**Kick-off: self-propelled pallet wrapping robot**

Packaging dealers want a robot that drives round a standing pallet and winds stretch film on it. Their customers are small warehouses that wrap in several places and have no room for a turntable. The dealers deliver and repair it themselves, so wearing parts must be standard trade items.

Volume is 150 a year. The works cost should stay under 4,500 euros.

**Work**
- Pallets 1,200 x 800 mm, 144 mm high; loads up to 2,000 mm above the floor. The film must start within 100 mm of the floor and climb the load in 25 s or less.
- Film reels: 500 mm wide, 76 mm core, up to 250 mm across, 18 kg.
- Film pull adjustable from 40 to 100 N. Side push on the load at most 200 N.
- Travel at 70 m/min or more, in a clear lane of 1,400 mm round the pallet.
- 24 V, 450 W of motors in all. 100 pallets on a charge, at two minutes each. Charging from 100 to 240 V sockets.

**Size and handling**
- At most 2,600 mm high in use, 1,800 mm in the van, and 400 kg with a reel.
- Dry halls with level concrete. One person walks it between bays, pulling with up to 250 N, and now and then up a short 5% ramp.

**Safety**
- People may step into the lane. A touch must stop the robot before anything rigid reaches them, at any speed.
- A foot under a descending part must stop it. No raised part may drop more than 150 mm if what holds it fails.
- Openings at moving parts to ISO 13857.

We have a general machine works: machining, plate and sheet work, tube work, welding, plastics, painting, wiring and assembly. Castings, forgings, mouldings, extrusions, springs, gears and circuit boards come from regular suppliers.

# The design

Positions are x to the robot's left, y rearward from the nose, z up from the floor.

**1. What one lap asks**

The robot's midline runs 0.785 m from the load, so a lap is 4 + 2π × 0.785 = 8.9 m of travel for 4 m of film. At 100 N of film pull, the film costs 100 × 4/8.9 = 45 N of traction. Rolling at 2.5% of an estimated 345 kg adds 85 N, so about 130 N is needed.

At the top, the film's middle is 1.96 m up. It tips with 100 × 1.96 = 196 N·m. The weight resists with about 345 × 9.81 × 0.2 = 680 N·m, if the heavy items stay low. The two 33 kg batteries therefore stand on a 20 mm base plate between the axles.

**2. Following a load of any shape**

Powered steering with a distance sensor needs about 36 N·m at 1.5 rad/s, or 55 W. Traction and lift already use all 450 W, and it adds a motor, a drive and a sensor to the cost. I let the load steer instead. A 275 mm nylon wheel on an arm runs along the pallet and turns the front wheels.

An extension spring of 8.1 N/mm keeps it in contact. With the wheels straight it is stretched 75 mm and pulls 608 N on a 60 mm lever: 36 N·m. The feeler is 224 mm ahead of the kingpin, so it presses with 163 N. The strongest of three anchor holes gives 193 N. With the wheels turned 10 degrees toward a flat side the feeler would press with about 290 N, so the logic board starts no lap while they point more than 4 degrees that way. A lap stopped in a corner goes on once the robot has been walked to a straight. The feeler's height adjusts over 84 mm.

**3. Driving through the corners**

At 34 degrees of steering the turn's radius is 540/tan 34° = 800 mm. The rear wheels, 252 mm each side of the middle, then follow 548 and 1,052 mm. A solid axle would scrub, and two motors need two drives. One 300 W motor on a bought 30:1 worm transaxle with a differential does it.

It gives 21 N·m rated and 40 N·m peak. On a 125 mm radius that is 168 N against the 130 N needed, and 320 N for starting. At 100 rpm the 250 mm wheels would run at 78 m/min, too fast for the hoop in section 7. The drive is therefore set to 50 m/min at most, and the logic board holds it to 25 while a sensor facing the steering lever sees more than 4 degrees of left lock.

The reel hangs behind the rear axle and lightens the nose. Three 20 mm plates, 39 kg together, put about 400 N back on the steered wheels.

**4. Lifting the film 1,650 mm**

With the reel's lower edge at 61 mm, this lift brings the film's upper edge to 2,211 mm. A fixed mast of 2,281 mm, above which the raised carriage reaches 2,362 mm, fits the height limit, so I need no telescope.

A 20 x 4 screw would turn at 85/4 × 60 = 1,275 rpm, above the roughly 600 rpm at which its 16 mm core whirls over a 1.8 m span. An 08B chain on 16 teeth moves 203 mm a turn. At 25 rpm it climbs in 19.5 s. The carriage, about 21 kg, and the reel weigh 383 N; the 150 W gearmotor gives 660 N. Its worm holds the load without a brake.

Ball bearings 6203, 40 mm across, run straight in the 42 mm inside of two channel rails. Turned nylon wheels would be quieter, but no dealer could buy them.

**5. If the chain fails, or a foot is below**

A pawl hangs back by its own weight. In a fall it is weightless, and a light spring throws it into slots at 50 mm pitch. A 100 mm fall of 39 kg is 38 J, which the slot's edge absorbs by crushing about 3 mm.

Under the carriage, a hinged aluminium plate opens a switch after a third of its swing.

**6. Film pull without another motor**

A powered pre-stretch unit also breaks the 450 W limit. A spring of 47 N/mm presses a lining on the film roller's end. The nut compresses it from 1 to 9 mm. With about 22 N of drag at the reel, the film pull is 33 to 121 N.

**7. A front that gives way**

A sprung steel hoop carries a bought sensing edge. It can yield 209 mm before it meets the steering fork, which is about the stopping distance from 55 m/min. So the robot is held to 50 on the straights. In corners, at up to 37 degrees of steering, the hoop's bow moves √(717² + 760²)/717 = 1.46 times as fast as the robot, and the turned fork leaves it only about 139 mm. That allows 55 × 139/209/1.46 = 25 m/min.

**8. Walking it to the next bay**

A folding tiller takes 250 N at 608 mm from its hinge: 152 N·m, or 53 MPa in a 50 x 30 x 2 tube. Disc springs squeeze the hinge so that it stays where it is put. A pawl parks the steering at right lock.

**9. Into the van**

The mast parts at 1,540 mm. Eight screws draw the upper half onto two welded bars. With the screws and upper guards out and the chain off its idler, it folds on two hinges to about 1,570 mm.

**10. Making 150 a year**

A 30,000 euro mould adds 200 euros to each robot of the first year, over 4% of the target. Covers and frame are therefore laser cut, folded and welded.

- Hood, door, rear panels: DC01, 2 mm.
- Mast walls and partitions: S235, 3 mm. Threads in thin sheet are clinched nuts.
- Fork, feeler arm, carriage base: S355 plate.
- Both pawls: 450 HB plate.
- Kingpin, stubs, roller ends: turned.
- Rails, joint bars, tension lug, sleeves: sawn stock.
- Feeler wheel: turned PA6, light and quiet.
- Hatch: acrylic, bent hot.
- Bought: gearmotors, wheels, bearings, chain, batteries, charger, drives, switches and sensing edge, all trade items for the dealers.

**11. Leads across four moving joints**

Carriage leads run in an energy chain beside the chain guard. Door leads have slack loops at the hinge. The tiller's lead goes down inside its tube and loops beside the kingpin. The stop button, sensing edge and foot switch each act on a safety relay that cuts both drives without the logic board. After a touch, the start button on the door backs the robot clear while it is held, so nobody needs the tiller for that.

**Assembly**

1. Transaxle, wheels, kingpin housing and nose plates on the base plate.
2. Steering unit up through its bearings; lever, buffers, pawl, spring.
3. Skirts, then the hoop.
4. Lift gearmotor, with the lower mast over it.
5. Carriage in from above; upper mast, chain, guards.
6. Tray, shelf with electrics, batteries.
7. Door, mast hinges, cap, hood, rear panels, hatch.
8. Tiller, feeler arm, reel.

**Service:** the hatch opens onto the drives and fuses. With the rear panels, the three nose screws and the two deck screws off and the tiller folded, the hood lifts 38 mm and draws off forward, its nose raised as it goes.

**Check**

| Target | Verdict |
|---|---|
| Film from 100 to 2,000 mm | met: 61 to 2,211 |
| Climb in 25 s | met by the lift: 19.5 s; missed for a closed wrap, which rises at most the film's 500 mm a lap: 1,650/500 × 0.28 min = 55 s. That goes to the buyer with the travel speed |
| Reel | met: takes 250 mm, 6 clear of the nearest rib, and 18 kg, with which the lift carries 383 of 660 N |
| Pallet 144 mm high | met: the feeler's tyre runs 108 to 137 mm above the floor |
| Wearing parts from the trade | missed for the slide pads, brake lining, roller cover, steering buffers and core plugs, which are our own and for which trade parts must be found; met for tyres, bearings, chain and the carriage's guide wheels, which are plain 6203 bearings |
| Film pull 40 to 100 N | met by calculation: 33 to 121 N, at a lining friction of about 0.35; under 0.28 it wouldn't reach 100, so the friction must be measured |
| Side push 200 N | missed: 193 N at most with the wheels straight. At 4 degrees left, the most at which a lap can start, the middle hole gives 34.3 N·m / 178 mm = 193 N, but the strongest about 230. If the wheels come to steer 10 degrees left along a flat side on the way, it is about 290 N on the middle hole. A softer spring doesn't cure it, for at 19 degrees (tan 19° = 224/648) the feeler has no lever left. The push must be measured all round a load |
| 70 m/min | missed: the motor could do 78, but the hoop allows only 50 on the straights and 25 in corners. A lap then takes 4/50 + 4.9/25 = 0.28 min, and two minutes hold seven. Will the buyer take that? |
| 24 V, 450 W | met: 300 + 150 W |
| 100 pallets a charge | to be tested: 19 A × 3.3 h = 63 Ah of 105, before motor losses |
| 100 to 240 V charging | met: at 100 V the charger draws 230 × 1.3/100 = 3.0 A, which would leave a 3.15 A fuse no margin, so the inlet has a 5 A one |
| 1,400 mm lane | met on the straight: 1,121; to be tested in corners, where the hoop reaches at most 138 (feeler's radius) + 686 (on to the kingpin) + 220 (on to the middle of the hoop's bow) + 332 (the bow's radius) = 1,376 from the load while the feeler touches it |
| Height 2,600 / 1,800 mm | met: 2,362 with the carriage up / about 1,570 |
| 400 kg | to be weighed: 345 at the start, about 375 with the drawn parts added up; a full reel is 3 heavier than the one drawn, and the devices still missing come on top |
| 250 N hand pull | to be tested: only 53 MPa in the tiller, but the rest that ends its fold takes up to 152 N·m / 42 mm = 3.6 kN |
| 5% ramp | to be tested: (5% + 3.5% to start rolling) × 345 × 9.81 = 288 of 320 N, and hardly a margin at 375 kg. Missed at the ramp's foot: the tail, 540 mm behind the rear axle, dips 5% × 540 = 27 mm, but the lowered foot plate is only 10 above the floor: the logic board must raise the carriage before the tiller drives |
| Touch stops it at any speed | missed: on the straights the brake's 4 N·m × 30/125 mm = 960 N stops 375 kg from 50 m/min in 136 mm, which leaves 73 of the hoop's 209, or 0.09 s, for relay and brake to act; that delay and the 25 in corners are to be tested, but at full left lock, which the robot takes only when the feeler loses the load, the sum in section 7 allows just 13. Right lock, where the steering is parked, the sensor doesn't see at all: a lap started there would run at up to 50, where the same sum allows 55 × 115/209/1.73 = 17. A second sensor must face the lever's lobe at right lock, to bar that start and hold the speed. The upright tiller's button is just 22 mm behind the hoop's front with the wheels straight and outside it in corners, and the feeler stands 454 mm outside the hoop with no sensing edge of its own. The tiller must come off by hand before wrapping can start, which takes a new joint, a plug in its lead and an interlock; and the feeler and its arm need a sensing edge ahead of them, clear of the load, that yields over the stopping distance |
| Foot under the carriage | missed within about 70 mm of the plate's hinge, where its swing ends before the carriage stops; met behind that. The hinge must rise too, by more than the 2 mm that open a switch plus the 4 mm in which the carriage stops, and open a second switch; test that it doesn't jam when a foot lifts one corner |
| Drop of 150 mm | to be tested: 100 expected |
| ISO 13857 | missed at the skirts, whose 9 mm slots lie 28 from the rear tyres where 80 are asked, and must be left out; met at the chain's slot: 6 wide, 13 deep, where 10 are asked up to 6 wide but 20 above, so the guards must be set to a gauge; other gaps to be inspected |
| 4,500 euros | not costed, so the parts list must be priced before release; load-led steering, the friction brake and tool-free sheet work serve it |

One more limit stays open. The feeler climbs steps of only about 7 mm in the load's side, so rough loads need another height setting. If the buyer has loads that are rough at every height, the feeler must stand farther ahead of the kingpin. As drawn, the robot is for lanes closed to people, for the tiller's head and the feeler are too hard for a shared one.

**Not yet fit to meet people in the lane**

The loose tiller, the feeler's edge, the rising hinge and the second steering sensor hold up its release, and so do the skirts' slots, the raising of the carriage for ramps, the push on the load and the trade parts still to be found. The model that follows has none of these changes yet.

design.py (build123d, millimetres) builds the pieces and their assembly, and ends with product, the parts list, where each made piece names the folder of its shop programs. Its other words: bodies: what moves as one, the first standing still; joins: how the copies of a body hold; joints: a tree, each at 0 in the pose drawn; stops: copies that meet at the end of a range; couples: gears, screws, belts and cables; followers: pushed along until they touch; rolls: how it runs on the floor; springs: their two ends; cables: drawn only; order: each copy with the way it comes from, and how far; show: about six seconds of the product at work; along: threaded on before the wire is fixed; yearly: how many are made in a year; spec: the ratings, loads, sizes and flows of such a product; drives: what moves each axis; tools: tool points with their payload; unit: two parts of one bought reducer or screw. Part 1 of 5:

FILE: design.py
"""Self-propelled pallet wrapping robot: x to its left, y rearward from the nose, z up from the floor."""

import functools
import math

from build123d import *


# ---------------------------------------------------------------- sizes
PITCH = {3: 0.5, 4: 0.7, 5: 0.8, 6: 1, 8: 1.25, 10: 1.5, 12: 1.75, 16: 2, 20: 2.5}  # ISO 261 coarse
CLEAR = {3: 3.4, 4: 4.5, 5: 5.5, 6: 6.6, 8: 9, 10: 11, 12: 13.5}  # ISO 273 medium
CLINCH = {3: 4.2, 4: 5.4, 5: 6.4, 6: 8.7}  # holes for self-clinching nuts, which give thin sheet its threads
LEAD = 0.5  # lead-in chamfer of turned pieces
EDGE_BREAK, SMALL_HOLE = 0.3, 18  # sheet and plate that a hand meets have their cut edges brushed; holes under this size are filled by a screw or grommet
TIGHT, TIGHT_CUP, TIGHT_PLASTIC = 0.02, 0.04, 0.1  # what the bore of a press fit is under size
B6004, B6001, B6203 = (20, 42, 12), (12, 28, 8), (17, 40, 12)  # bore, outside, width
B30206 = (30, 62, 17.25)  # taper roller bearing
RELIEF = {10: (7.7, 3), 12: (9.4, 4), 20: (16.4, 6)}  # DIN 76 thread reliefs: diameter, width
SENSOR_D, SENSOR_HOLE = 12, 12.5  # M12 x 1 barrel sensors, each between two nuts

# Chassis
PLATE_Z, PLATE_T = 146, 20
PLATE_TOP = PLATE_Z + PLATE_T
PLATE_HALF, TONGUE_HALF, TONGUE_Y = 212, 190, -20
PLATE_WINDOW = (130, 280, 25)  # width, length and corner radius of the window under each battery
SKIRT_X, SKIRT_T, SKIRT_Z = 310, 4, 35
SKIRT_Y = (350, 890)
SKIRT_SLOTS = [(y, 107) for y in (700, 755, 810)]
SKIRT_SCREW_X, SKIRT_SCREW_Y = 197, (250, 372, 540, 848)
STUD_AT = (457, 68)
HOOD_TAB = (245, 191)  # x and z of the rear panels' lower screws
HOOP_Y, HOOP_Z, HOOP_H, STRIP_H, STRIP_T, RUBBER_T = -60, 100, 104, 88, 1.5, 20
EDGE_WALL, RIBBON, EDGE_LEAD_Y, EDGE_LEAD_HOLE = 3, (4, 19), 325, 9  # the rubber is a hollow sensing edge with a contact ribbon inside
CLAMP_W, CLAMP_H, CLAMP_BOLT = 35, 112, 27
CLAMP_Y, CLAMP_Z = SKIRT_Y[0] + CLAMP_W / 2, 106
WEIGHT_X, WEIGHT_Y, WEIGHT_PLATES, WEIGHT_SCREWS = 290, (8, 220), 3, [(0, 45), (-150, 175), (150, 175)]

# Traction
AXLE_Y, WHEEL_D, WHEEL_W, WHEEL_X, HALF_SHAFT_D = 700, 250, 60, 222, 25
AXLE_Z = WHEEL_D / 2
AXLE_BOLTS = [(x, y) for x in (-190, 190) for y in (-40, 40)]
WORM_OFFSET, MOTOR_FACE = 40, 68  # both worm gearboxes are size 40
TRACTION_RATIO, LIFT_RATIO = 30, 100

# Hood
BODY_W, BODY_L, DECK, NOSE_R, HOOD_T = 600, 880, 615, 135, 2
SILL = PLATE_TOP + SKIRT_T
HATCH_W, HATCH_Z, HATCH_Y, HATCH_T, HATCH_LAP = 420, 428, 165, 3, 15
HATCH_AXIS = (HATCH_Y + 4, DECK + 4.5)
HATCH_SCREW_X, HATCH_SCREW_Y = (-180, 0, 180), (-16, 16)
PAD_X, PAD_W, PAD_T, PAD_FROM, PAD_ANGLE, PAD_LIP = 138, 50, 1.5, 10, 22, 12
MAGNET_D, MAGNETS = 6, [(x, HATCH_Z + HATCH_LAP / 2) for x in (-PAD_X, PAD_X)]
VENT_X, VENT_Z, VENT_SLOT, VENT_PITCH, VENT_COUNT = 150, 309, (32, 5), (38, 12), (3, 9)
NOSE_SCREWS = [(x, 410) for x in (-154, 0, 154)]
DECK_SCREWS = [(x, 592) for x in (-84, 84)]
RETURN_W, RETURN_Z, RETURN_SCREWS = 26, 300, [(287, z) for z in (330, 585)]  # the sides' rear flanges

# Steering, drawn about the kingpin with the wheels pointing to -y
KING_Y, LOCK_RIGHT, LOCK_LEFT, UNHOOK = 160, 45, 50, 3  # pulled this much past its parked lock, it frees the pawl
HOUSING_D, HOUSING_FLANGE, HOUSING_H, HOUSING_PCD, FLANGE_T = 78, 116, 80, 97, 12
CONE_Z = (156, 216)  # outer faces of the two bearing cones
BLOCK_W, BLOCK_L, BLOCK_Z, BLOCK_TOP = 60, 90, 42, 130
KING_SPIGOT, KING_SEAT, KING_PIN_HOLE, KING_DOWEL_Z = 25, 40, 10.1, 110
FRONT_D, FRONT_W, FRONT_X, HUB_W = 125, 40, 120, 35
FRONT_Z = FRONT_D / 2
SPACER_L = HUB_W - 2 * B6004[2]
FORK_T, FORK_TOP, FORK_Z = 5, 140, 76
FORK_X = BLOCK_W / 2 + FORK_T
FORK_SCREWS = [(y, 102) for y in (-28, 28)]
LEVER_Z, LEVER_T, LEVER_R, KING_FLATS = 230, 8, 60, 24
LEVER_ANGLE, LOBE_ANGLES, LOBE_R = -90 - (LOCK_LEFT - LOCK_RIGHT) / 2, (35, 82), 45
SPRING_D, SPRING_WIRE, SPRING_COILS, SPRING_FREE, SPRING_Z, POST_D = 48, 6, 22, 210, 266, 12
ANCHOR_T, ANCHOR_HOLES = 8, [(276, 60), (264, 84), (252, 60)]  # three spring forces
ANCHOR_SCREWS = [(140, 52), (140, 92)]
BUFFER_D, BUFFER_H, BUFFER_R, BUFFER_POST_D = 40, 54, 175, 25
TILLER_LEAD_D, TILLER_LEAD_AT, GLAND_D, GLAND_PITCH = 3.5, (-74, 196), 12, 1.5
LEAD_CLIPS, P_CLIP_D, P_CLIP_W, P_CLIP_T, P_CLIP_DROP = [(-110, 91), (0, 133)], 7.5, 9, 1, 11  # y and z of their screws on the right cheek
PAWL_AT, PAWL_T, PAWL_PIN, PAWL_LIFT, PAWL_TOE, PAWL_BUSH_D = (-45, 156), 8, 30, 22, 7, 12
KEEPER_Y, KEEPER_W, KEEPER_T = -205, 16, 10

# Tiller, drawn about its hinge
HINGE_Y, HINGE_Z, FOLD = -260, 112, 30  # folded, it clears the bumper at every lock
DISC_PACK = (25, 12.2, 6.3)  # outside, bore and fitted height of the friction hinge's disc springs
COLUMN_W, COLUMN_D, COLUMN_T, COLUMN_R = 50, 30, 2, 90
HEEL, FOOT_L, FOOT_LEAN, COLUMN_L, LEAN = 60, 80, 45, 496, 19
SLEEVE_D, SLEEVE_BORE, SLEEVE_L = 18, 14, 56  # the buttons' lead passes beside it
REST_D, REST_L, REST_ALONG = 12, BLOCK_W - 5, (-48, 42)
HEAD_W, HEAD_D, HEAD_H, HEAD_T, BUTTON_Z = 80, 50, 75, 2, 47
BAR_D, BAR_L, GRIP_D, GRIP_L = 22, 115, 28, 112

# Feeler, in the steering's frame
ARM_T, ARM_W = 20, 40
ARM_PATH = [(0, 0), (82, 90), (300, 108), (505, -100)]
ARM_BOLTS = [(-14, 29), (14, 29), (0, -29)]
FEELER_AT, POST_AT = (648, -224), (527, -95)
POST_W, POST_T, POST_TOP, TOP_BAR_T = 50, 25, 196, 10
BOSS_D, BOSS_H = 36, 20
BOSS_TOP = POST_TOP + TOP_BAR_T
FEELER_D, TYRE_T, FEELER_TOP, FEELER_HOLE, FEELER_PCD = 275, 7, 140, 65, 158
TYRE_LIPS, TYRE_LIP_W = (268, 267), 3  # the tyre is drawn on over the smaller lip
PIN_D, PIN_TOP, PIN_COLLAR, LOCK_WHEEL_H = 20, 282, 8, 30
FEELER_DOWN, FEELER_UP = PIN_TOP - BOSS_TOP - LOCK_WHEEL_H, BOSS_TOP - BOSS_H - FEELER_TOP - PIN_COLLAR

# Mast
MAST_W, MAST_Y, MAST_BACK, MAST_T = 210, 610, 905, 3
MAST_X = MAST_W / 2
MAST_Z, JOINT_Z, MAST_TOP = 300, 1540, 2278
RAIL_Y, RAIL_W, RAIL_D, RAIL_T = 905, 50, 25, 4
PARTITION_Y = 860  # its rear face
BRACKET_T = 6
FOOT_TOP, FOOT_Y = 470, (630, 870)
WINDOW, WINDOW_Y, WINDOW_Z = (90, 120, 15), (690, 810), 388  # a hand's way to the motors' brushes and leads
FOOT_BOLT_X, FOOT_BOLT_Y = 145, (660, 750, 840)
JOINT_BAR, JOINT_BAR_END, SPLICE = (20, 260, 20), 3, (20, 4, 50)  # the end is cut back by an angle
JOINT_SCREW_Y = (635, 712, 789, 866)
MAST_FLANGE_T = 8
MAST_HINGE_X, MAST_HINGE_HOLES = 70, [(x, z) for x in (-13, 13) for z in (-20, 20)]
CAP_T, CAP_H, CAP_SCREWS = 2, 22, [(x, 897) for x in (-35, 35)]
HEAD_TOP, HEAD_BRACKET_Z = MAST_TOP - CAP_T, 2080
GROMMET_D, GROMMETS = 36, [(x, 480) for x in (-55, 55)]
WALL_CLIP_X, WALL_CLIP_Z, DOOR_CLIP_Y, DOOR_CLIP_Z, EARTH_AT = -60, (640, 1080), 676, (880, 1200), (-74, 530)
CLIP_LEVEL = 6.5  # middle of a cable clamp's window
CARRIAGE_LEAD_AT, TROLLEY_LEAD_Z, TROLLEY_CLIP_Z = (52.5, 1325), 535, (220, 460)
CARRIER, CARRIER_OFF, CARRIER_END_Z, CARRIER_BEND_Z, CARRIER_SCREWS = (15, 10), 10, (1260, 475), 420, (22, 36)  # energy chain of the carriage's leads
TROUGH_X, TROUGH, TROUGH_Z = 61, (3, 30), (380, 1260)

# Lift: 08B chain on two 16-tooth sprockets
CHAIN_PITCH, TEETH, CHAIN_LINKS, ROLLER_D, CHAIN_Y = 12.7, 16, 153, 8.5, 892
CHAIN_R = CHAIN_PITCH / 2 / math.sin(math.pi / TEETH)
SPROCKET_Z = 250
IDLER_Z = SPROCKET_Z + CHAIN_LINKS * CHAIN_PITCH
LIFT = 1650
REDUCER_BOLTS = [(x, z) for x in (-30, 30) for z in (-30, 30)]
LIFT_FOOT_SCREWS = [(x, 822) for x in (-85, 85)]
LUG_Z, LUG_SIZE = 2115, (40, 20, 20)
STOP_X, STOP_H = 71.5, 20
COMB_T, COMB_PITCHES, COMB_EDGE, COMB_TIP, COMB_Z, CHAIN_PIN_D = 4, 5, 7.5, -40, SPROCKET_Z + 9.5 * CHAIN_PITCH, 4.45
COMB_FACE, COMB_SCREWS = CHAIN_Y - COMB_T / 2, [(25, z) for z in (-26, 0, 26)]
LIMIT_X, LIMIT_Z, LIMIT_GAP = -16, (COMB_Z - 33, COMB_Z + LIFT + 33), 2  # each limit sees the comb 6 before the buffers
GUARD_X, GUARD_Y, GUARD_T, GUARD_SLOT, GUARD_SCREW_X = 44, (868, 913), 1.5, 6, 52
GUARD_L, GUARD_TABS = 698, (-145, 145)
GUARD_Z = [PLATE_TOP + (k + 0.5) * (GUARD_L + 2) + 2 for k in range(3)]
CATCH_Z, CATCH_STOP, CATCH_SWING, CATCH_PINS, CATCH_PIN_D = 440, 35, 14, ((18, 0), (18, -45)), 3
CATCH_PIVOT_D, CATCH_PIVOT_L, CATCH_THREAD, CATCH_PLAY = 12, 16, (10, 16), 0.6  # ISO 7379 shoulder screws; shims set the pawl's end play
CATCH_SPRING = (5, 0.3, 30, 19)  # outside, wire, coils, free length
LADDER_SLOT, LADDER_Z = (11, 35), range(415, 2016, 50)

# Door: y and z of its controls
DOOR_Y, DOOR_Z, DOOR_X, DOOR_T = (610, 885), (655, 1506), -127, 2
OPENING_Y, OPENING_Z = (640, 850), (675, 1470)
DOOR_AXIS, DOOR_HINGE_Z, DOOR_HINGE_HOLES = (-104, 605), (700, 1479), (12, 15)
PANEL_Y, PANEL_HOLE = 748, 22.5  # 22.5 holes for 22 mm devices to IEC 60947-5-1
FASCIA, FASCIA_Z, FASCIA_T = (155, 273), 1295, 1.5
KNOBS = [(705, 1384), (705, 1327)]
START_Z, STOP_Z, MAIN_Z, LOCK_AT = 1094, 1013, 815, (832, 697)
DOOR_EARTH_AT = (805, 765)
DISPLAY, GAUGE, INLET = (1266, 108, 26), (927, 100, 62), (749, 62, 44)  # z, width, height
BOARD, BOARD_T, BOARD_AT, BOARD_HOLES, STANDOFF = (90, 130), 1.6, (774, 1356), [(x, y) for x in (-40, 40) for y in (-60, 0, 60)], 12
SOCKETS = {  # on the logic board: middle, JST series, ways. Sockets that take the same plug have the same pin-out
    "supply": ((24, -56), "XH", 2), "loom": ((-38, 30), "XH", 12), "display": ((2, -56), "XH", 4), "start": ((-20, -56), "PH", 4),
    "drive speed": ((-10, 56), "PH", 3), "lift speed": ((12, 56), "PH", 3),
    "upper limit": ((38, 40), "XH", 3), "photocell": ((38, 20), "XH", 3), "lower limit": ((38, -38), "XH", 3),
}

# Carriage
TROLLEY_X, TROLLEY_Y, TROLLEY_T = 74, (885, 941), 5
TROLLEY_Z = (PLATE_TOP + STOP_H, HEAD_TOP - BRACKET_T - STOP_H - LIFT)
GUIDE_Z, SLIDE_Z, SIDE_PLAY = (225, 560), (280, 505), 0.6
GUIDE_SHOULDER = (22, 6)  # diameter and length; it keeps the guide bearings clear of root radii of up to 6 in the rails
STUB_SHOULDER, STUB_D, STUB_THREAD = 8, 16, 6
PAD_BEVEL = 3  # it clears the same radii, and leads over the mast's joint
BASE_TOP, BASE_T, TOP_Z = 46, 10, 646
BASE_OUTLINE = [(-60, TROLLEY_Y[1]), (60, TROLLEY_Y[1]), (180, 975), (180, 1025), (128, 1125), (-85, 1165), (-130, 1140), (-130, 1075)]
RIB_X, RIB_T, RIB_DEPTH, RIB_TOP = 46, 6, (40, 15), 300
TOP_SCREWS = [(x, 592) for x in (-10, 36)]
ROLLER_AT, IDLE_AT = (150, 1000), (110, 1100)  # the film lies 190 to 210 degrees round the brake roller
ROLLER_TUBE, IDLE_TUBE, COVER_T, END_T, END_LIP = (70, 3), (40, 2), 5, 8, 3
ROLLER_Z = (BASE_TOP + STUB_SHOULDER - END_LIP, 576)
LINING_T, DISC_T, TORQUE_PIN = 3, 5, 52
BRAKE_SPRING = (28, 4, 4, 48, 42)  # outside, wire, coils, free and fitted length
BRAKE_NUT_H = 15
CRUSH_Z, CRUSH_T, CRUSH_SWING, CRUSH_GAP, KNUCKLE = 10, 4, 5.1, 0.5, (57, 14)
CRUSH_AXIS = (TROLLEY_Y[1] - TROLLEY_T - KNUCKLE[1] / 2, 28)
CRUSH_BUSH_D, CRUSH_SENSOR_AT, CRUSH_SENSOR_Z, PLUNGER_TRAVEL = 8, (20, 995), 26, 7
PHOTOCELL_AT, PHOTOCELL_SCREWS = (170, 1056), (-13, 13)
REEL_AT, REEL_D, FILM_W, CORE_D, PLUG_FLANGE = (-77, 1110), 220, 500, 76, 5  # 76 core, 500 film; there is room for 250
CRUSH_R = 130  # the crush plate reaches so far round the spindle
SPINDLE_D, DRAG, PLUG_POCKET = 20, (76, 44, 10), (38, 21)
REEL_SPRING = (30, 2.5, 4, 36, 23)  # outside, wire, coils, free and fitted length
REEL_Z = BASE_TOP + DRAG[2] + PLUG_FLANGE
COLLAR_D, COLLAR_H, COLLAR_GAP = 80, 28, 5
PLUG_TOP = REEL_Z + FILM_W + PLUG_FLANGE
COLLAR_Z = PLUG_TOP + COLLAR_GAP

# Batteries and electrics
BATTERY, BATTERY_Y, BATTERY_PLAY, TRAY_T = (175, 330, 240), 432, 3, 2
BATTERY_TOP = PLATE_TOP + TRAY_T + BATTERY[2]
SHELF_TOP, SHELF_Y, SHELF_T, SHELF_SCREWS = 385, 225, 3, [(x, 246) for x in (-120, 120)]
UNITS = {  # middle on the shelf; length, width, height
    "Traction drive": ((-125, 165), (140, 80, 45)),
    "Lift drive": ((125, 165), (110, 70, 36)),
    "Contactor": ((-20, 62), (55, 48, 68)),
    "Fuse holder": ((80, 62), (60, 28, 32)),
    "Battery plug": ((178, 62), (50, 37, 18)),
    "Safety relay": ((-150, 62), (80, 45, 60)),
    "Terminal strip": ((8, 135), (48, 40, 35)),
    "Charger": ((0, 118), (200, 100, 58)),
}
EAR = 9  # a unit's two screws lie this far beyond its ends
RELEASE_AT, RELEASE_REACH = (-78, 24), 62  # the brake's pull knob on the shelf, and its cable's distance from the motor's axis

UP, DOWN, LEFT, RIGHT, REAR, FRONT = (0, 0, 1), (0, 0, -1), (1, 0, 0), (-1, 0, 0), (0, 1, 0), (0, -1, 0)
STANDING = (Align.CENTER, Align.CENTER, Align.MIN)
HANGING = (Align.CENTER, Align.CENTER, Align.MAX)
SIDES = (1, -1)


# ---------------------------------------------------------------- tools of the drawing board
def at(x, y, z, axis=UP):
    return Location(Plane((x, y, z), z_dir=axis))


def polar(r, angle, about=(0, 0)):
    return about[0] + r * math.cos(math.radians(angle)), about[1] + r * math.sin(math.radians(angle))


def block(x, y, z, mode=Mode.ADD):
    """A box between two values on each axis."""
    with Locations((sum(x) / 2, sum(y) / 2, sum(z) / 2)):
        Box(abs(x[1] - x[0]), abs(y[1] - y[0]), abs(z[1] - z[0]), mode=mode)


def boss(d, length, places):
    with Locations(*places):
        Cylinder(d / 2, length, align=STANDING)


def holes(d, depth, places):
    """Holes that enter the faces whose outward normals the places give."""
    with Locations(*places):
        Cylinder(d / 2, depth, align=HANGING, mode=Mode.SUBTRACT)


def bottomed(steps, places):
    """Blind holes from the (radius, z) corners of their wall; they end in the drill's point."""
    radius, end = steps[-1]
    with Locations(*places):
        add(Solid.revolve(lathed([(0, 0), *steps, (0, end - radius / math.tan(math.radians(59)))]), 360, Axis.Z), mode=Mode.SUBTRACT)


def blind(d, depth, places):
    """Blind threads: the tap drill runs on three pitches beyond them."""
    drill = round(d - PITCH[d] + 0.01, 1)
    bottomed([(d / 2, 0), (d / 2, -depth), (drill / 2, -depth), (drill / 2, -depth - 3 * PITCH[d])], places)


def reamed(d, depth, places):
    bottomed([(d / 2, 0), (d / 2, -depth), (round(4 * d - 1) / 8, -depth)], places)


def outline(points, radius=0):
    """A polygon with its corners rounded; a third number is that corner's own radius."""
    edges, ends = [], []
    for k, p in enumerate(points):
        a, b, c = (Vector(*q[:2]) for q in (points[k - 1], p, points[(k + 1) % len(points)]))
        u, v, r = (a - b).normalized(), (c - b).normalized(), p[2] if len(p) > 2 else radius
        half = math.radians(u.get_angle(v)) / 2
        ends.append((b + u * r / math.tan(half), b + v * r / math.tan(half)))
        if r:
            edges.append(Edge.make_three_point_arc(ends[-1][0], b + (u + v).normalized() * (r / math.sin(half) - r), ends[-1][1]))
    edges += [Edge.make_line(ends[k - 1][1], ends[k][0]) for k in range(len(ends)) if (ends[k - 1][1] - ends[k][0]).length > 1e-6]
    face = Face(Wire(edges))
    return face if face.normal_at().Z > 0 else -face


def bent(points, t, radius=None):
    """Section of folded sheet: the points run along one face, and the metal lies to their left."""
    spots = [Vector(*p) for p in points]
    ways = [(b - a).normalized() for a, b in zip(spots, spots[1:])]
    near, far = [], []
    for p, u, v in zip(spots, ways[:1] + ways, ways + ways[-1:]):
        turn, inner = u.cross(v).Z, radius or t
        across = Vector(-u.Y - v.Y, u.X + v.X) * (t / (1 + u.dot(v)))
        radii = (0, 0) if abs(turn) < 1e-9 else (inner + t, inner) if turn > 0 else (inner, inner + t)
        near.append((p.X, p.Y, radii[0]))
        far.append((p.X + across.X, p.Y + across.Y, radii[1]))
    return outline(near + far[::-1])


def across_x(face, x, mode=Mode.ADD):
    """A section in y and z, drawn from x[0] to x[1]."""
    extrude(Plane.YZ.offset(x[0]) * face, x[1] - x[0], dir=LEFT, mode=mode)


def across_y(face, y, mode=Mode.ADD):
    """A section in x and z, drawn from y[0] to y[1]."""
    extrude(Plane.XZ.offset(-y[0]) * face, y[1] - y[0], dir=REAR, mode=mode)


def across_z(face, z, mode=Mode.ADD):
    extrude(Plane.XY.offset(z[0]) * face, z[1] - z[0], dir=UP, mode=mode)


def cut_edges(sheet):
    """The edges of a flat or folded sheet, on both its sides, round its outline and every opening but the small holes."""
    faces, edges = {}, []
    for face in sheet.faces():
        for edge in face.edges():
            faces.setdefault(edge, []).append(face)
    sides = list(sheet.faces().sort_by(SortBy.AREA)[-2:])
    for face in sides:
        for wire in [face.outer_wire(), *[w for w in face.inner_wires() if max(w.bounding_box().size) > SMALL_HOLE]]:
            for edge in wire.edges():
                other = next(f for f in faces[edge] if f != face)
                if other.normal_at(edge @ 0.5).dot(face.normal_at(edge @ 0.5)) < 0.5:
                    edges.append(edge)
                elif other not in sides:
                    sides.append(other)
    return edges


def stepped(outside, inside=(), z=0, lead=LEAD):
    """Half section of a round piece from (diameter, length) steps, with a lead-in on every outer corner."""
    def side(steps):
        tops = [z + sum(length for _, length in steps[:k]) for k in range(len(steps) + 1)]
        return [Vector(d / 2, h) for k, (d, _) in enumerate(steps) for h in tops[k:k + 2]]
    corners = side(outside) + side(inside or [(0, sum(length for _, length in outside))])[::-1]
    points = []
    for a, b, c in zip(corners[-1:] + corners, corners, corners[1:] + corners[:1]):
        if lead and b.X > 0 and (b - a).cross(c - b).Z > 0:
            points += [b + (a - b).normalized() * lead, b + (c - b).normalized() * lead]
        else:
            points.append(b)
    return Plane.XZ * outline([(p.X, p.Y) for p in points])


def threaded(d, length):
    """Steps of an outside thread, from its shoulder to its tip."""
    return [RELIEF[d], (d, length - RELIEF[d][1])]


def hub_bore(tight):
    """Seats of two 6004 bearings, with a shoulder between them."""
    return [(B6004[1] - tight, B6004[2]), (36, SPACER_L), (B6004[1] - tight, B6004[2])]


def lathed(points):
    return Plane.XZ * outline(points)


def ring(outside, bore, length, z=0):
    with BuildPart() as piece:
        revolve(stepped([(outside, length)], [(bore, length)], z, lead=0), Axis.Z)
    return piece.part


def coil(size):
    """A compression spring at its fitted length."""
    outside, wire, _, _, fitted = size
    return ring(outside, outside - 2 * wire, fitted)


def hooked_coil(outside, wire, fitted):
    """A tension spring at its fitted length."""
    bore, hook = outside - 2 * wire, outside - wire
    with BuildPart() as spring:
        revolve(stepped([(outside, fitted - 2 * hook)], [(bore, fitted - 2 * hook)], hook, lead=0), Axis.Z)
        with BuildSketch(Plane.XZ):
            with Locations((0, fitted / 2)):
                SlotOverall(fitted, outside - wire / 6, rotation=90)
                SlotCenterToCenter(fitted - hook, bore, rotation=90, mode=Mode.SUBTRACT)
        extrude(amount=wire / 2, both=True)
    return spring.part


# The steering stands at right lock, held by the parking pawl.
STEER = Location((0, KING_Y, 0), (0, 0, -LOCK_RIGHT))
TILLER = STEER * Pos(0, HINGE_Y, HINGE_Z)
KNEE = polar(FOOT_L, 90 + FOOT_LEAN)
COLUMN = TILLER * Location((0, *KNEE), (LEAN, 0, 0))
HEAD = COLUMN * Pos(0, 0, COLUMN_L)
REACH = math.dist(POST_AT, FEELER_AT)
POST_ANGLE = math.degrees(math.atan2(FEELER_AT[1] - POST_AT[1], FEELER_AT[0] - POST_AT[0]))
POST = STEER * Location((*POST_AT, 0), (0, 0, POST_ANGLE))
FEELER = Pos((STEER * Pos(*FEELER_AT)).position)
BUFFERS = [(Location((0, KING_Y, 0), (0, 0, lock)) * Pos(side * (FORK_X + BUFFER_D / 2), -BUFFER_R)).position for side, lock in ((-1, -LOCK_RIGHT - UNHOOK), (1, LOCK_LEFT))]
HOUSING_BOLTS = [polar(HOUSING_PCD / 2, 45 + 90 * k) for k in range(4)]
RESTS = [polar(COLUMN_D / 2 + REST_D / 2, 180 + lean, polar(along, 90 + lean, (HINGE_Y, HINGE_Z))) for along, lean in zip(REST_ALONG, (FOOT_LEAN, FOOT_LEAN + FOLD))]
PAWL_R = math.hypot((STEER * Pos(FORK_X, KEEPER_Y)).position.X - PAWL_AT[0], FORK_TOP - PAWL_AT[1])
SPRING_FROM = (STEER * Pos(*polar(LEVER_R, LEVER_ANGLE), SPRING_Z)).position
SPRING_TO = Vector(*ANCHOR_HOLES[1], SPRING_Z)
SPRING_WAY = (SPRING_TO - SPRING_FROM).normalized()
HOOK = SPRING_WAY * (POST_D + SPRING_WIRE) / 2
SPRING_FITTED = (SPRING_TO - SPRING_FROM + 2 * HOOK).length
INNER_X = MAST_X - MAST_T
LIFT_FACE = PARTITION_Y - BRACKET_T
SLIDE_PAD = (30, RAIL_W - 2 * RAIL_T - 2, INNER_X - RAIL_T - TROLLEY_X - SIDE_PLAY)
LOBE_SENSOR_Y = KING_Y + LOBE_R + 2.5
KING_TOP = LEVER_Z + LEVER_T - 1 - BLOCK_TOP
FEELER_HOLES = [polar(FEELER_PCD / 2, 49 + 90 * k) for k in range(4)]
BRAKE_Z = ROLLER_Z[1] + LINING_T + DISC_T
CATCH = Location(Plane((TROLLEY_T - TROLLEY_X + CATCH_PLAY / 2, RAIL_Y, CATCH_Z), x_dir=REAR, z_dir=LEFT))
CATCH_SHIM = CATCH_PIVOT_L - PAWL_T - CATCH_PLAY - TROLLEY_T
CATCH_NECK, CATCH_HOOK = PAWL_T + 4, (CATCH_PIN_D - 1 + CATCH_SPRING[1]) / 2
CATCH_FITTED = math.dist(*CATCH_PINS) + 2 * CATCH_HOOK
CATCH_ENDS = [CATCH * Pos(u, v + s * CATCH_HOOK, CATCH_NECK) for (u, v), s in zip(CATCH_PINS, SIDES)]
CARRIER_Y = (PARTITION_Y + CARRIER_OFF, TROLLEY_Y[1] - TROLLEY_T - CARRIER_OFF)


# ---------------------------------------------------------------- chassis
def make_base_plate():
    half = [(TONGUE_HALF, TONGUE_Y), (TONGUE_HALF, 30), (PLATE_HALF, 55), (PLATE_HALF, BODY_L), (115, BODY_L), (115, RAIL_Y + RAIL_W / 2), (52, RAIL_Y + RAIL_W / 2), (44, RAIL_Y + 10)]
    top = lambda spots: [at(x, y, PLATE_T) for x, y in spots]
    with BuildPart() as plate:
        with BuildSketch():
            add(outline(half + [(-x, y) for x, y in half[::-1]], 8))
            with Locations((0, KING_Y)):
                Circle(HOUSING_D / 2 + 0.3, mode=Mode.SUBTRACT)
            with Locations((0, AXLE_Y - 15)):  # window for the transaxle's gearbox and motor
                RectangleRounded(124, 170, 15, mode=Mode.SUBTRACT)
            with Locations(*[(s * BATTERY[0] / 2, BATTERY_Y) for s in SIDES]):  # they save 11 kg; each battery stands on the plate all round its edge
                RectangleRounded(*PLATE_WINDOW, mode=Mode.SUBTRACT)
        extrude(amount=PLATE_T)
        holes(GLAND_D, PLATE_T, top([TILLER_LEAD_AT]))  # M12 x 1.5 to IEC 60423, for the gland of the tiller's lead
        holes(12, PLATE_T, top([(s * FOOT_BOLT_X, y) for s in SIDES for y in FOOT_BOLT_Y] + [(b.X, b.Y) for b in BUFFERS]))
        holes(10, PLATE_T, top([(x, AXLE_Y + y) for x, y in AXLE_BOLTS] + WEIGHT_SCREWS))
        holes(8, PLATE_T, top([(x, KING_Y + y) for x, y in HOUSING_BOLTS] + ANCHOR_SCREWS + SHELF_SCREWS + LIFT_FOOT_SCREWS))
        holes(8, PLATE_T, top((s * SKIRT_SCREW_X, y) for s in SIDES for y in SKIRT_SCREW_Y))
        holes(CLEAR[8], PLATE_T, top((s * SKIRT_SCREW_X, BATTERY_Y) for s in SIDES))
        holes(6, PLATE_T, top((s * STOP_X, RAIL_Y) for s in SIDES))
        blind(8, 18, [at(PAWL_AT[0], TONGUE_Y, PAWL_AT[1] - PLATE_Z, FRONT)])
        reamed(6 - TIGHT, 14, [at(PAWL_AT[0] - PAWL_PIN, TONGUE_Y, PAWL_AT[1] - PLATE_Z, FRONT)])
        chamfer(cut_edges(plate), EDGE_BREAK)
        chamfer([e for e in plate.edges().group_by(Axis.Z)[0] if e.is_closed and 2 * e.radius < SMALL_HOLE], EDGE_BREAK)  # the screw holes lie open underneath, and are countersunk there
    return plate.part


def make_nose_weight():
    # Three of them put 400 N more on the steered wheels, which then grip in a corner with the film pulling at the masthead
    (front, back), notch = WEIGHT_Y, (ANCHOR_SCREWS[0][0] - 24, ANCHOR_SCREWS[1][1] + 22)
    with BuildPart() as weight:
        with BuildSketch():
            add(outline([(-WEIGHT_X, front), (notch[0], front), notch, (WEIGHT_X, notch[1]), (WEIGHT_X, back), (-WEIGHT_X, back)], 10))
            with Locations((0, back)):  # room for the kingpin's lever and the tiller's lead
                RectangleRounded(176, 2 * (back - KING_Y + LEVER_R + 14), 60, mode=Mode.SUBTRACT)
        extrude(amount=PLATE_T)
        holes(CLEAR[10], PLATE_T, [at(*p, PLATE_T) for p in WEIGHT_SCREWS])
    return weight.part


def make_skirt(side):
    # side 1 is the left one, which is cut away for the feeler arm at full lock
    inner, wall = SKIRT_SCREW_X - 15, (SKIRT_X - SKIRT_T, SKIRT_X)
    with BuildPart() as skirt:
        across_y(bent([(SKIRT_X, SKIRT_Z), (SKIRT_X, SILL), (inner, SILL)], SKIRT_T), (SKIRT_Y[0], BODY_L - 14))
        across_z(bent([(SKIRT_X, BODY_L - 14), (SKIRT_X, SKIRT_Y[1]), (WHEEL_X + 3, SKIRT_Y[1])], SKIRT_T), (SKIRT_Z, SILL - 12))
        across_x(bent([(BODY_L - 14, PLATE_TOP), (BODY_L, PLATE_TOP), (BODY_L, HOOD_TAB[1] + 15)], SKIRT_T), (HOOD_TAB[0] - 35, HOOD_TAB[0] + 35))
        block((inner, WHEEL_X + 10), (SKIRT_SCREW_Y[0] - 15, SKIRT_Y[0]), (PLATE_TOP, SILL))
        with BuildSketch(Plane.XY.offset(PLATE_TOP)):
            with Locations((WHEEL_X + WHEEL_W / 2 - 0.5, AXLE_Y)):
                RectangleRounded(WHEEL_W + 11, WHEEL_D, 8)
        extrude(amount=SKIRT_T, mode=Mode.SUBTRACT)
        with BuildSketch(Plane.YZ.offset(wall[0])):
            with Locations(*SKIRT_SLOTS):
                SlotOverall(26, 9, rotation=90)
            if side > 0:
                add(outline([(300, 0), (665, 0), (665, SKIRT_Z), (650, BLOCK_Z + 6), (300, BLOCK_Z + 6)]))
        extrude(amount=SKIRT_T, mode=Mode.SUBTRACT)
        holes(CLEAR[8], SKIRT_T, [at(SKIRT_SCREW_X, y, SILL) for y in (*SKIRT_SCREW_Y, BATTERY_Y)])
        holes(CLEAR[8], SKIRT_T, [at(SKIRT_X, CLAMP_Y, HOOP_Z + s * CLAMP_BOLT, LEFT) for s in SIDES])
        holes(CLEAR[10], SKIRT_T, [at(SKIRT_X, *STUD_AT, LEFT)])
        holes(CLINCH[6], SKIRT_T, [at(HOOD_TAB[0], BODY_L, HOOD_TAB[1], REAR)])
        if side < 0:
            mirror(about=Plane.YZ, mode=Mode.REPLACE)
        chamfer(cut_edges(skirt), EDGE_BREAK)
    return skirt.part


def make_skirt_left():
    return make_skirt(1)


def make_skirt_right():
    return make_skirt(-1)


def hoop(section, end, mode=Mode.ADD):
    """The bumper's path about the middle of its bow: a half circle, and two legs that reach to y = end."""
    revolve(Plane.XZ * section, Axis((0, 0, 0), DOWN), 180, mode=mode)
    across_y(section, (0, end - HOOP_Y), mode)
    across_y(section.mirror(Plane.YZ), (0, end - HOOP_Y), mode)


def edge_leads(x):
    """Where the sensing edge's two leads pass the legs, looking inward."""
    return [at(s * x, EDGE_LEAD_Y - HOOP_Y, 0, (-s, 0, 0)) for s in SIDES]


def make_bumper_strip():
    # Carries the sensing edge and gives way while the robot brakes: 120 N at 50, 200 N at 100 and 300 N at 200 head on, and it springs back.
    # That travel is the stopping distance from 55 m/min.
    with BuildPart() as strip:
        hoop(Pos(SKIRT_X + STRIP_T / 2, 0) * Face.make_rect(STRIP_T, STRIP_H), SKIRT_Y[0] + CLAMP_W)
        holes(CLEAR[8], STRIP_T, [at(s * (SKIRT_X + STRIP_T), CLAMP_Y - HOOP_Y, z * CLAMP_BOLT, (s, 0, 0)) for s in SIDES for z in SIDES])
        holes(EDGE_LEAD_HOLE, STRIP_T, edge_leads(SKIRT_X))
        chamfer(cut_edges(strip), EDGE_BREAK)
    return strip.part


def make_bumper_rubber():
    # Extruded and cut to length. A touch of 50 N presses its rib onto the ribbon; a nipple at each end guards the lead.
    x0, x1, z = SKIRT_X + STRIP_T, SKIRT_X + STRIP_T + RUBBER_T, HOOP_H / 2
    back, front, rib, high = x0 + EDGE_WALL, x1 - EDGE_WALL, x0 + EDGE_WALL + RIBBON[0] + 1, z - 2 * EDGE_WALL
    with BuildPart() as rubber:
        hoop(outline([(x0, -z, 6), (x1, -z, 12), (x1, z, 12), (x0, z, 6)]), SKIRT_Y[0] - 1)
        hoop(outline([(back, -high, 3), (front, -high, 8), (front, -4), (rib, -2), (rib, 2), (front, 4), (front, high, 8), (back, high, 3)]), SKIRT_Y[0] - 1 - EDGE_WALL, Mode.SUBTRACT)
        boss(EDGE_LEAD_HOLE, STRIP_T + 1, edge_leads(x0))
        holes(4.5, STRIP_T + 1 + EDGE_WALL, edge_leads(SKIRT_X - 1))
    return rubber.part


def make_bumper_switch():
    # The sensing edge's contact ribbon
    with BuildPart() as ribbon:
        hoop(Pos(SKIRT_X + STRIP_T + EDGE_WALL + RIBBON[0] / 2, 0) * Face.make_rect(*RIBBON), EDGE_LEAD_Y + 12)
    return ribbon.part


def make_bumper_clamp():
    with BuildPart() as clamp:
        Box(RUBBER_T, CLAMP_W, CLAMP_H)
        holes(CLEAR[8], RUBBER_T, [at(RUBBER_T / 2, 0, HOOP_Z - CLAMP_Z + s * CLAMP_BOLT, LEFT) for s in SIDES])
    return clamp.part


def make_lashing_stud():
    with BuildPart() as stud:
        revolve(stepped([(22, 12), (36, 6)], [(10, 18)]), Axis.Z)
    return stud.part


def make_battery_tray():
    x, y, lip = BATTERY[0] + BATTERY_PLAY + TRAY_T, BATTERY_Y + BATTERY[1] / 2 + BATTERY_PLAY + TRAY_T, 30
    with BuildPart() as tray:
        across_y(bent([(-x, lip), (-x, 0), (x, 0), (x, lip)], TRAY_T), (SHELF_Y + 5, y - 8))
        across_x(bent([(y - 8, 0), (y, 0), (y, lip)], TRAY_T), (8 - x, x - 8))
        holes(CLEAR[8], TRAY_T, [at(*p, TRAY_T) for p in SHELF_SCREWS])
    return tray.part


def make_battery_bar():
    with BuildPart() as bar:
        Box(2 * SKIRT_SCREW_X + 30, 30, 8, align=STANDING)
        holes(CLEAR[8], 8, [at(s * SKIRT_SCREW_X, 0, 8) for s in SIDES])
    return bar.part


def unit_screws(name):
    (x, y), (length, _, _) = UNITS[name]
    return [(x + s * (length / 2 + EAR), y) for s in SIDES]


def make_shelf():
    # Carries the drives under the hatch, steadies the hood's nose and stops the batteries
    foot, lip = PLATE_TOP + TRAY_T, BATTERY_Y - BATTERY[1] / 2 - BATTERY_PLAY
    with BuildPart() as shelf:
        across_x(bent([(HOOD_T, NOSE_SCREWS[0][1] + 14), (HOOD_T, SHELF_TOP - SHELF_T), (SHELF_Y, SHELF_TOP - SHELF_T), (SHELF_Y, foot), (lip, foot), (lip, foot + 24)], SHELF_T), (-225, 225))
        for s in SIDES:
            block((s * 170, s * 230), (SHELF_Y - 1, lip), (foot - 1, 300), Mode.SUBTRACT)
        holes(CLINCH[5], SHELF_T, [at(*p, SHELF_TOP) for name in UNITS for p in unit_screws(name)])
        holes(CLINCH[5], SHELF_T, [at(x, HOOD_T, z, FRONT) for x, z in NOSE_SCREWS])
        holes(CLEAR[8], SHELF_T, [at(*p, foot + SHELF_T) for p in SHELF_SCREWS])
        holes(SENSOR_HOLE, SHELF_T, [at(0, SHELF_Y, LEVER_Z + LEVER_T / 2, FRONT), at(*RELEASE_AT, SHELF_TOP)])
        holes(GROMMET_D, SHELF_T, [at(0, 190, SHELF_TOP)])
    return shelf.part


# ---------------------------------------------------------------- steering
def make_kingpin_housing():
    seat = CONE_Z[0] + B30206[2] - PLATE_Z
    with BuildPart() as housing:
        revolve(stepped([(HOUSING_D, PLATE_T), (HOUSING_FLANGE, FLANGE_T), (HOUSING_D, HOUSING_H - PLATE_T - FLANGE_T)], [(B30206[1] - TIGHT_CUP, seat), (54, HOUSING_H - 2 * seat), (B30206[1] - TIGHT_CUP, seat)]), Axis.Z)
        holes(CLEAR[8], FLANGE_T, [at(*p, PLATE_T + FLANGE_T) for p in HOUSING_BOLTS])
    return housing.part


def make_kingpin():
    # Origin on the shoulder that stands on the block. Its spigot slips in and is turned until the spring pin enters
    with BuildPart() as pin:
        revolve(stepped([(KING_SPIGOT - 0.03, KING_SEAT), (40, CONE_Z[0] - BLOCK_TOP), (B30206[0], KING_TOP + BLOCK_TOP - CONE_Z[0]), *threaded(20, 32)], z=-KING_SEAT), Axis.Z)
        for s in SIDES:
            block((s * KING_FLATS / 2, s * 20), (-20, 20), (KING_TOP - LEVER_T - 1, KING_TOP), Mode.SUBTRACT)
        holes(KING_PIN_HOLE, 40, [at(0, 20, KING_DOWEL_Z - BLOCK_TOP, REAR)])
    return pin.part


def make_steering_block():
    height = BLOCK_TOP - BLOCK_Z
    with BuildPart() as hub:
        Box(BLOCK_W, BLOCK_L, height, align=STANDING)
        reamed(KING_SPIGOT, KING_SEAT + 2, [at(0, 0, height)])
        holes(B6004[0] + 0.02, BLOCK_W, [at(BLOCK_W / 2, 0, FRONT_Z - BLOCK_Z, LEFT)])
        holes(KING_PIN_HOLE, BLOCK_L, [at(0, BLOCK_L / 2, KING_DOWEL_Z - BLOCK_Z, REAR)])
        blind(10, 18, [at(s * BLOCK_W / 2, y, z - BLOCK_Z, (s, 0, 0)) for s in SIDES for y, z in FORK_SCREWS])
        blind(10, 18, [at(*p, 0, DOWN) for p in ARM_BOLTS])
    return hub.part


def make_front_axle():
    # Ground shaft, 20 h6
    length = 2 * FRONT_X + HUB_W - 1
    with BuildPart() as axle:
        Cylinder(B6004[0] / 2, length)
        blind(8, 18, [at(0, 0, s * length / 2, (0, 0, s)) for s in SIDES])
    return axle.part


def make_axle_sleeve():
    return ring(25, 21, FRONT_X - HUB_W / 2 - BLOCK_W / 2)


def make_bearing_spacer():
    with BuildPart() as spacer:
        revolve(stepped([(26, SPACER_L)], [(20.25, SPACER_L)]), Axis.Z)
    return spacer.part


def make_fork_cheek():
    # Two rests between the cheeks end the tiller's fold: one under its heel, one under its foot.
    with BuildPart() as cheek:
        across_x(outline([(BLOCK_L / 2, FORK_Z + 8, 6), (BLOCK_L / 2, FORK_TOP - 15, 6), (0, FORK_TOP, 20), (HINGE_Y - 4, FORK_TOP, 10), (HINGE_Y - 61, FORK_Z + 32, 8), (HINGE_Y - 61, FORK_Z - 2, 8),
                          (HINGE_Y + 20, FORK_Z - 28, 14), (HINGE_Y + 85, FORK_Z + 8, 20)]), (0, FORK_T))
        holes(CLEAR[10], FORK_T, [at(FORK_T, y, z, LEFT) for y, z in FORK_SCREWS])
        holes(8.4, FORK_T, [at(FORK_T, *p, LEFT) for p in RESTS])
        holes(4, FORK_T, [at(FORK_T, *p, LEFT) for p in LEAD_CLIPS])
        holes(12.3, FORK_T, [at(FORK_T, HINGE_Y, HINGE_Z, LEFT)])
        chamfer(cut_edges(cheek), EDGE_BREAK)
    return cheek.part


def make_fork_web():
    # It ends short of the hinge, so that the tiller's bolt can draw the cheeks onto the bushes.
    with BuildPart() as web:
        block((-BLOCK_W / 2, BLOCK_W / 2), (HINGE_Y + 20, -30), (FORK_TOP - FORK_T, FORK_TOP))
    return web.part


def make_pawl_keeper():
    # Welded to the left cheek. Its slanted face meets the parking pawl squarely, and the pawl's toe hooks under it
    with BuildPart() as keeper:
        across_z(outline([(0, 0), (0, -2 * KEEPER_W), (KEEPER_W, -1.5 * KEEPER_W, 3), (KEEPER_W, -KEEPER_W)]), (0, KEEPER_T))
    return keeper.part


def make_buffer_post():
    return ring(BUFFER_POST_D, 13, BUFFER_H)


def make_steering_buffer():
    return ring(BUFFER_D, BUFFER_POST_D, BUFFER_H)


def make_tiller_rest():
    # A thin nut clamps it to the left cheek alone. Its bolt's end slides in the right cheek, which so follows the disc springs onto the tiller's bushes
    return ring(REST_D, 9, REST_L)


def make_lever_spacer():
    # The upper seal runs on it
    with BuildPart() as spacer:
        revolve(stepped([(40, LEVER_Z - CONE_Z[1])], [(B30206[0] + 0.1, LEVER_Z - CONE_Z[1])]), Axis.Z)
    return spacer.part


def make_steering_lever():
    # The sensor sees its lobe from 4 degrees of left lock to beyond full lock; a corner takes 31 to 37
    with BuildPart() as lever:
        with BuildSketch():
            Circle(LOBE_R)
            add(outline([(0, 0), *[polar(2 * LOBE_R, a) for a in LOBE_ANGLES]]), mode=Mode.INTERSECT)
            Circle(27)
            add(Rot(0, 0, LEVER_ANGLE) * outline([(0, -22), (LEVER_R + 15, -13, 10), (LEVER_R + 15, 13, 10), (0, 22)]))
        extrude(amount=LEVER_T)
        with BuildSketch():
            Circle(B30206[0] / 2 + 0.1)
            Rectangle(KING_FLATS + 0.2, 40, mode=Mode.INTERSECT)
        extrude(amount=LEVER_T, mode=Mode.SUBTRACT)
        holes(CLEAR[10], LEVER_T, [at(*polar(LEVER_R, LEVER_ANGLE), LEVER_T)])
    return lever.part


def make_spring_anchor():
    x, top = ANCHOR_SCREWS[0][0], LEVER_Z + LEVER_T
    with BuildPart() as anchor:
        across_y(bent([(x - 18, PLATE_TOP), (x + 56, PLATE_TOP), (x + 56, top - ANCHOR_T), (ANCHOR_HOLES[0][0] + 17, top - ANCHOR_T)], ANCHOR_T, 10), (36, 108))
        holes(CLEAR[8], ANCHOR_T, [at(*p, PLATE_TOP + ANCHOR_T) for p in ANCHOR_SCREWS])
        holes(CLEAR[10], ANCHOR_T, [at(*p, top) for p in ANCHOR_HOLES])
    return anchor.part


def make_spring_post():
    # The spring's hook lies between its collar and its head
    rise = SPRING_Z - LEVER_Z - LEVER_T
    with BuildPart() as post:
        revolve(stepped([*threaded(10, 22)[::-1], (20, rise - 3.5), (POST_D, 7), (18, 4)], z=-22), Axis.Z)
    return post.part


def make_steering_spring():
    # 8.1 N/mm: 36 N m toward the load with the wheels straight, 160 N at the feeler. It is hooked on at full left lock
    return hooked_coil(SPRING_D, SPRING_WIRE, SPRING_FITTED)


def make_parking_pawl():
    # The fork lifts it by its underside, and it drops in at the right buffer. Its nose is an arc about the pivot, so the spring's 235 N can't turn it.
    # Its toe lies under the keeper: a kick on its tail frees it only while a hand holds the tiller against the spring. The lifted hood passes over the tail.
    nose, toe = [polar(PAWL_R, a) for a in (188, 194, 201)], [polar(PAWL_R + PAWL_TOE, a) for a in (199, 205)]
    with BuildPart() as pawl:
        with BuildSketch():
            add(outline([nose[0], (-62, 9, 15), (-38, 18, 15), (-6, 51, 10), (18, 39, 8), (6, 20, 8), (17, 0, 12), (2, -15, 12), (-30, -22, 20), (*toe[1], 2), (*toe[0], 1), nose[2]]))
            with BuildLine():
                ThreePointArc(*nose)
                Line(nose[2], nose[0])
            make_face()
            SlotArc(Edge.make_circle(PAWL_PIN, start_angle=180, end_angle=180 + PAWL_LIFT), 6.4, mode=Mode.SUBTRACT)
            Circle(PAWL_BUSH_D / 2 + 0.25, mode=Mode.SUBTRACT)
        extrude(amount=PAWL_T)
    return pawl.part


def make_pawl_bush():
    with BuildPart() as bush:
        revolve(stepped([(PAWL_BUSH_D, PAWL_T + 0.6), (20, 3)], [(8.4, PAWL_T + 3.6)], lead=0.3), Axis.Z)
    return bush.part


# ---------------------------------------------------------------- tiller
def make_tiller_column():
    heel, top = polar(-HEEL, 90 + FOOT_LEAN), polar(COLUMN_L, 90 + LEAN, KNEE)
    with BuildPart() as column:
        with BuildLine(Plane.YZ) as path:
            FilletPolyline(heel, KNEE, top, radius=COLUMN_R)
        with BuildSketch(Plane((0, *heel), x_dir=LEFT, z_dir=(0, *polar(1, 90 + FOOT_LEAN)))):
            RectangleRounded(COLUMN_W, COLUMN_D, 2 * COLUMN_T)
            RectangleRounded(COLUMN_W - 2 * COLUMN_T, COLUMN_D - 2 * COLUMN_T, COLUMN_T, mode=Mode.SUBTRACT)
        sweep(path=path.wire())
        holes(SLEEVE_D + 0.25, COLUMN_W, [at(COLUMN_W / 2, 0, 0, LEFT)])
    return column.part


def make_tiller_sleeve():
    # Reamed for its bushes after welding
    return ring(SLEEVE_D, SLEEVE_BORE - TIGHT, SLEEVE_L, -SLEEVE_L / 2)


def make_head_floor():
    with BuildPart() as floor:
        with BuildSketch():
            RectangleRounded(HEAD_W, HEAD_D, 2 * HEAD_T)
            Circle(8, mode=Mode.SUBTRACT)
        extrude(amount=HEAD_T)
    return floor.part

def make_tiller_head():
    with BuildPart() as head:
        with BuildSketch():
            RectangleRounded(HEAD_W, HEAD_D, 2 * HEAD_T)
            RectangleRounded(HEAD_W - 2 * HEAD_T, HEAD_D - 2 * HEAD_T, HEAD_T, mode=Mode.SUBTRACT)
        extrude(amount=HEAD_H)
        holes(PANEL_HOLE, HEAD_T, [at(0, -HEAD_D / 2, BUTTON_Z, FRONT)])
    return head.part


def make_handlebar():
    return ring(BAR_D, BAR_D - 4, BAR_L)


# ---------------------------------------------------------------- feeler
def make_feeler_arm():
    # Passes behind the left front wheel and under the bumper.
    left = [Vector(*p) + Vector(0, ARM_W / 2).rotate(Axis.Z, a) for p, a in zip(ARM_PATH, (48, 26, -20, -45))]
    with BuildPart() as arm:
        with BuildSketch():
            add(bent([(2 * p[0] - q.X, 2 * p[1] - q.Y) for p, q in zip(ARM_PATH, left)], ARM_W, 50))
            RectangleRounded(BLOCK_W + 10, BLOCK_L + 6, 10)
            with Locations(Location(POST_AT, POST_ANGLE) * Pos(0, -8)):
                RectangleRounded(84, 86, 14)
        extrude(amount=ARM_T)
        holes(CLEAR[10], ARM_T, [at(*p, ARM_T) for p in ARM_BOLTS])
        chamfer(cut_edges(arm), EDGE_BREAK)
    return arm.part


def make_feeler_post():
    with BuildPart() as post:
        Box(POST_T, POST_W, POST_TOP - BLOCK_Z, align=STANDING)
    return post.part


def make_feeler_bar():
    with BuildPart() as bar:
        with BuildSketch():
            add(outline([(-POST_T / 2, -POST_W / 2), (POST_T / 2, -POST_W / 2), (REACH - 8, -14), (REACH - 8, 14), (POST_T / 2, POST_W / 2), (-POST_T / 2, POST_W / 2)]))
            with Locations((REACH, 0)):
                Circle(BOSS_D / 2, mode=Mode.SUBTRACT)
        extrude(amount=TOP_BAR_T)
    return bar.part


def make_feeler_boss():
    # Tapped M20 after welding.
    return ring(BOSS_D, PIN_D, BOSS_H)


def make_feeler_pin():
    # Origin on the shoulder over the wheel's bearings; the long shank is M20, the tip M10.
    with BuildPart() as pin:
        revolve(stepped([(B6004[0], HUB_W - 0.5), (27, PIN_COLLAR), *threaded(PIN_D, PIN_TOP - FEELER_TOP - PIN_COLLAR), *threaded(10, 16)], z=0.5 - HUB_W), Axis.Z)
        blind(8, 18, [at(0, 0, 0.5 - HUB_W, DOWN)])
    return pin.part


def make_feeler_wheel():
    # Nylon, so that the spring swings it round a corner in time; its shoulder is shut in between the two bearings.
    with BuildPart() as wheel:
        revolve(stepped([(TYRE_LIPS[0], TYRE_LIP_W), (FEELER_D - 2 * TYRE_T, HUB_W - 2 * TYRE_LIP_W), (TYRE_LIPS[1], TYRE_LIP_W)], hub_bore(TIGHT_PLASTIC)), Axis.Z)
        holes(FEELER_HOLE, HUB_W, [at(*p, HUB_W) for p in FEELER_HOLES])
    return wheel.part


def make_feeler_tyre():
    # Endless, and stretched by a twentieth into the wheel's groove.
    return ring(FEELER_D, FEELER_D - 2 * TYRE_T - TIGHT_PLASTIC, HUB_W - 2 * TYRE_LIP_W)
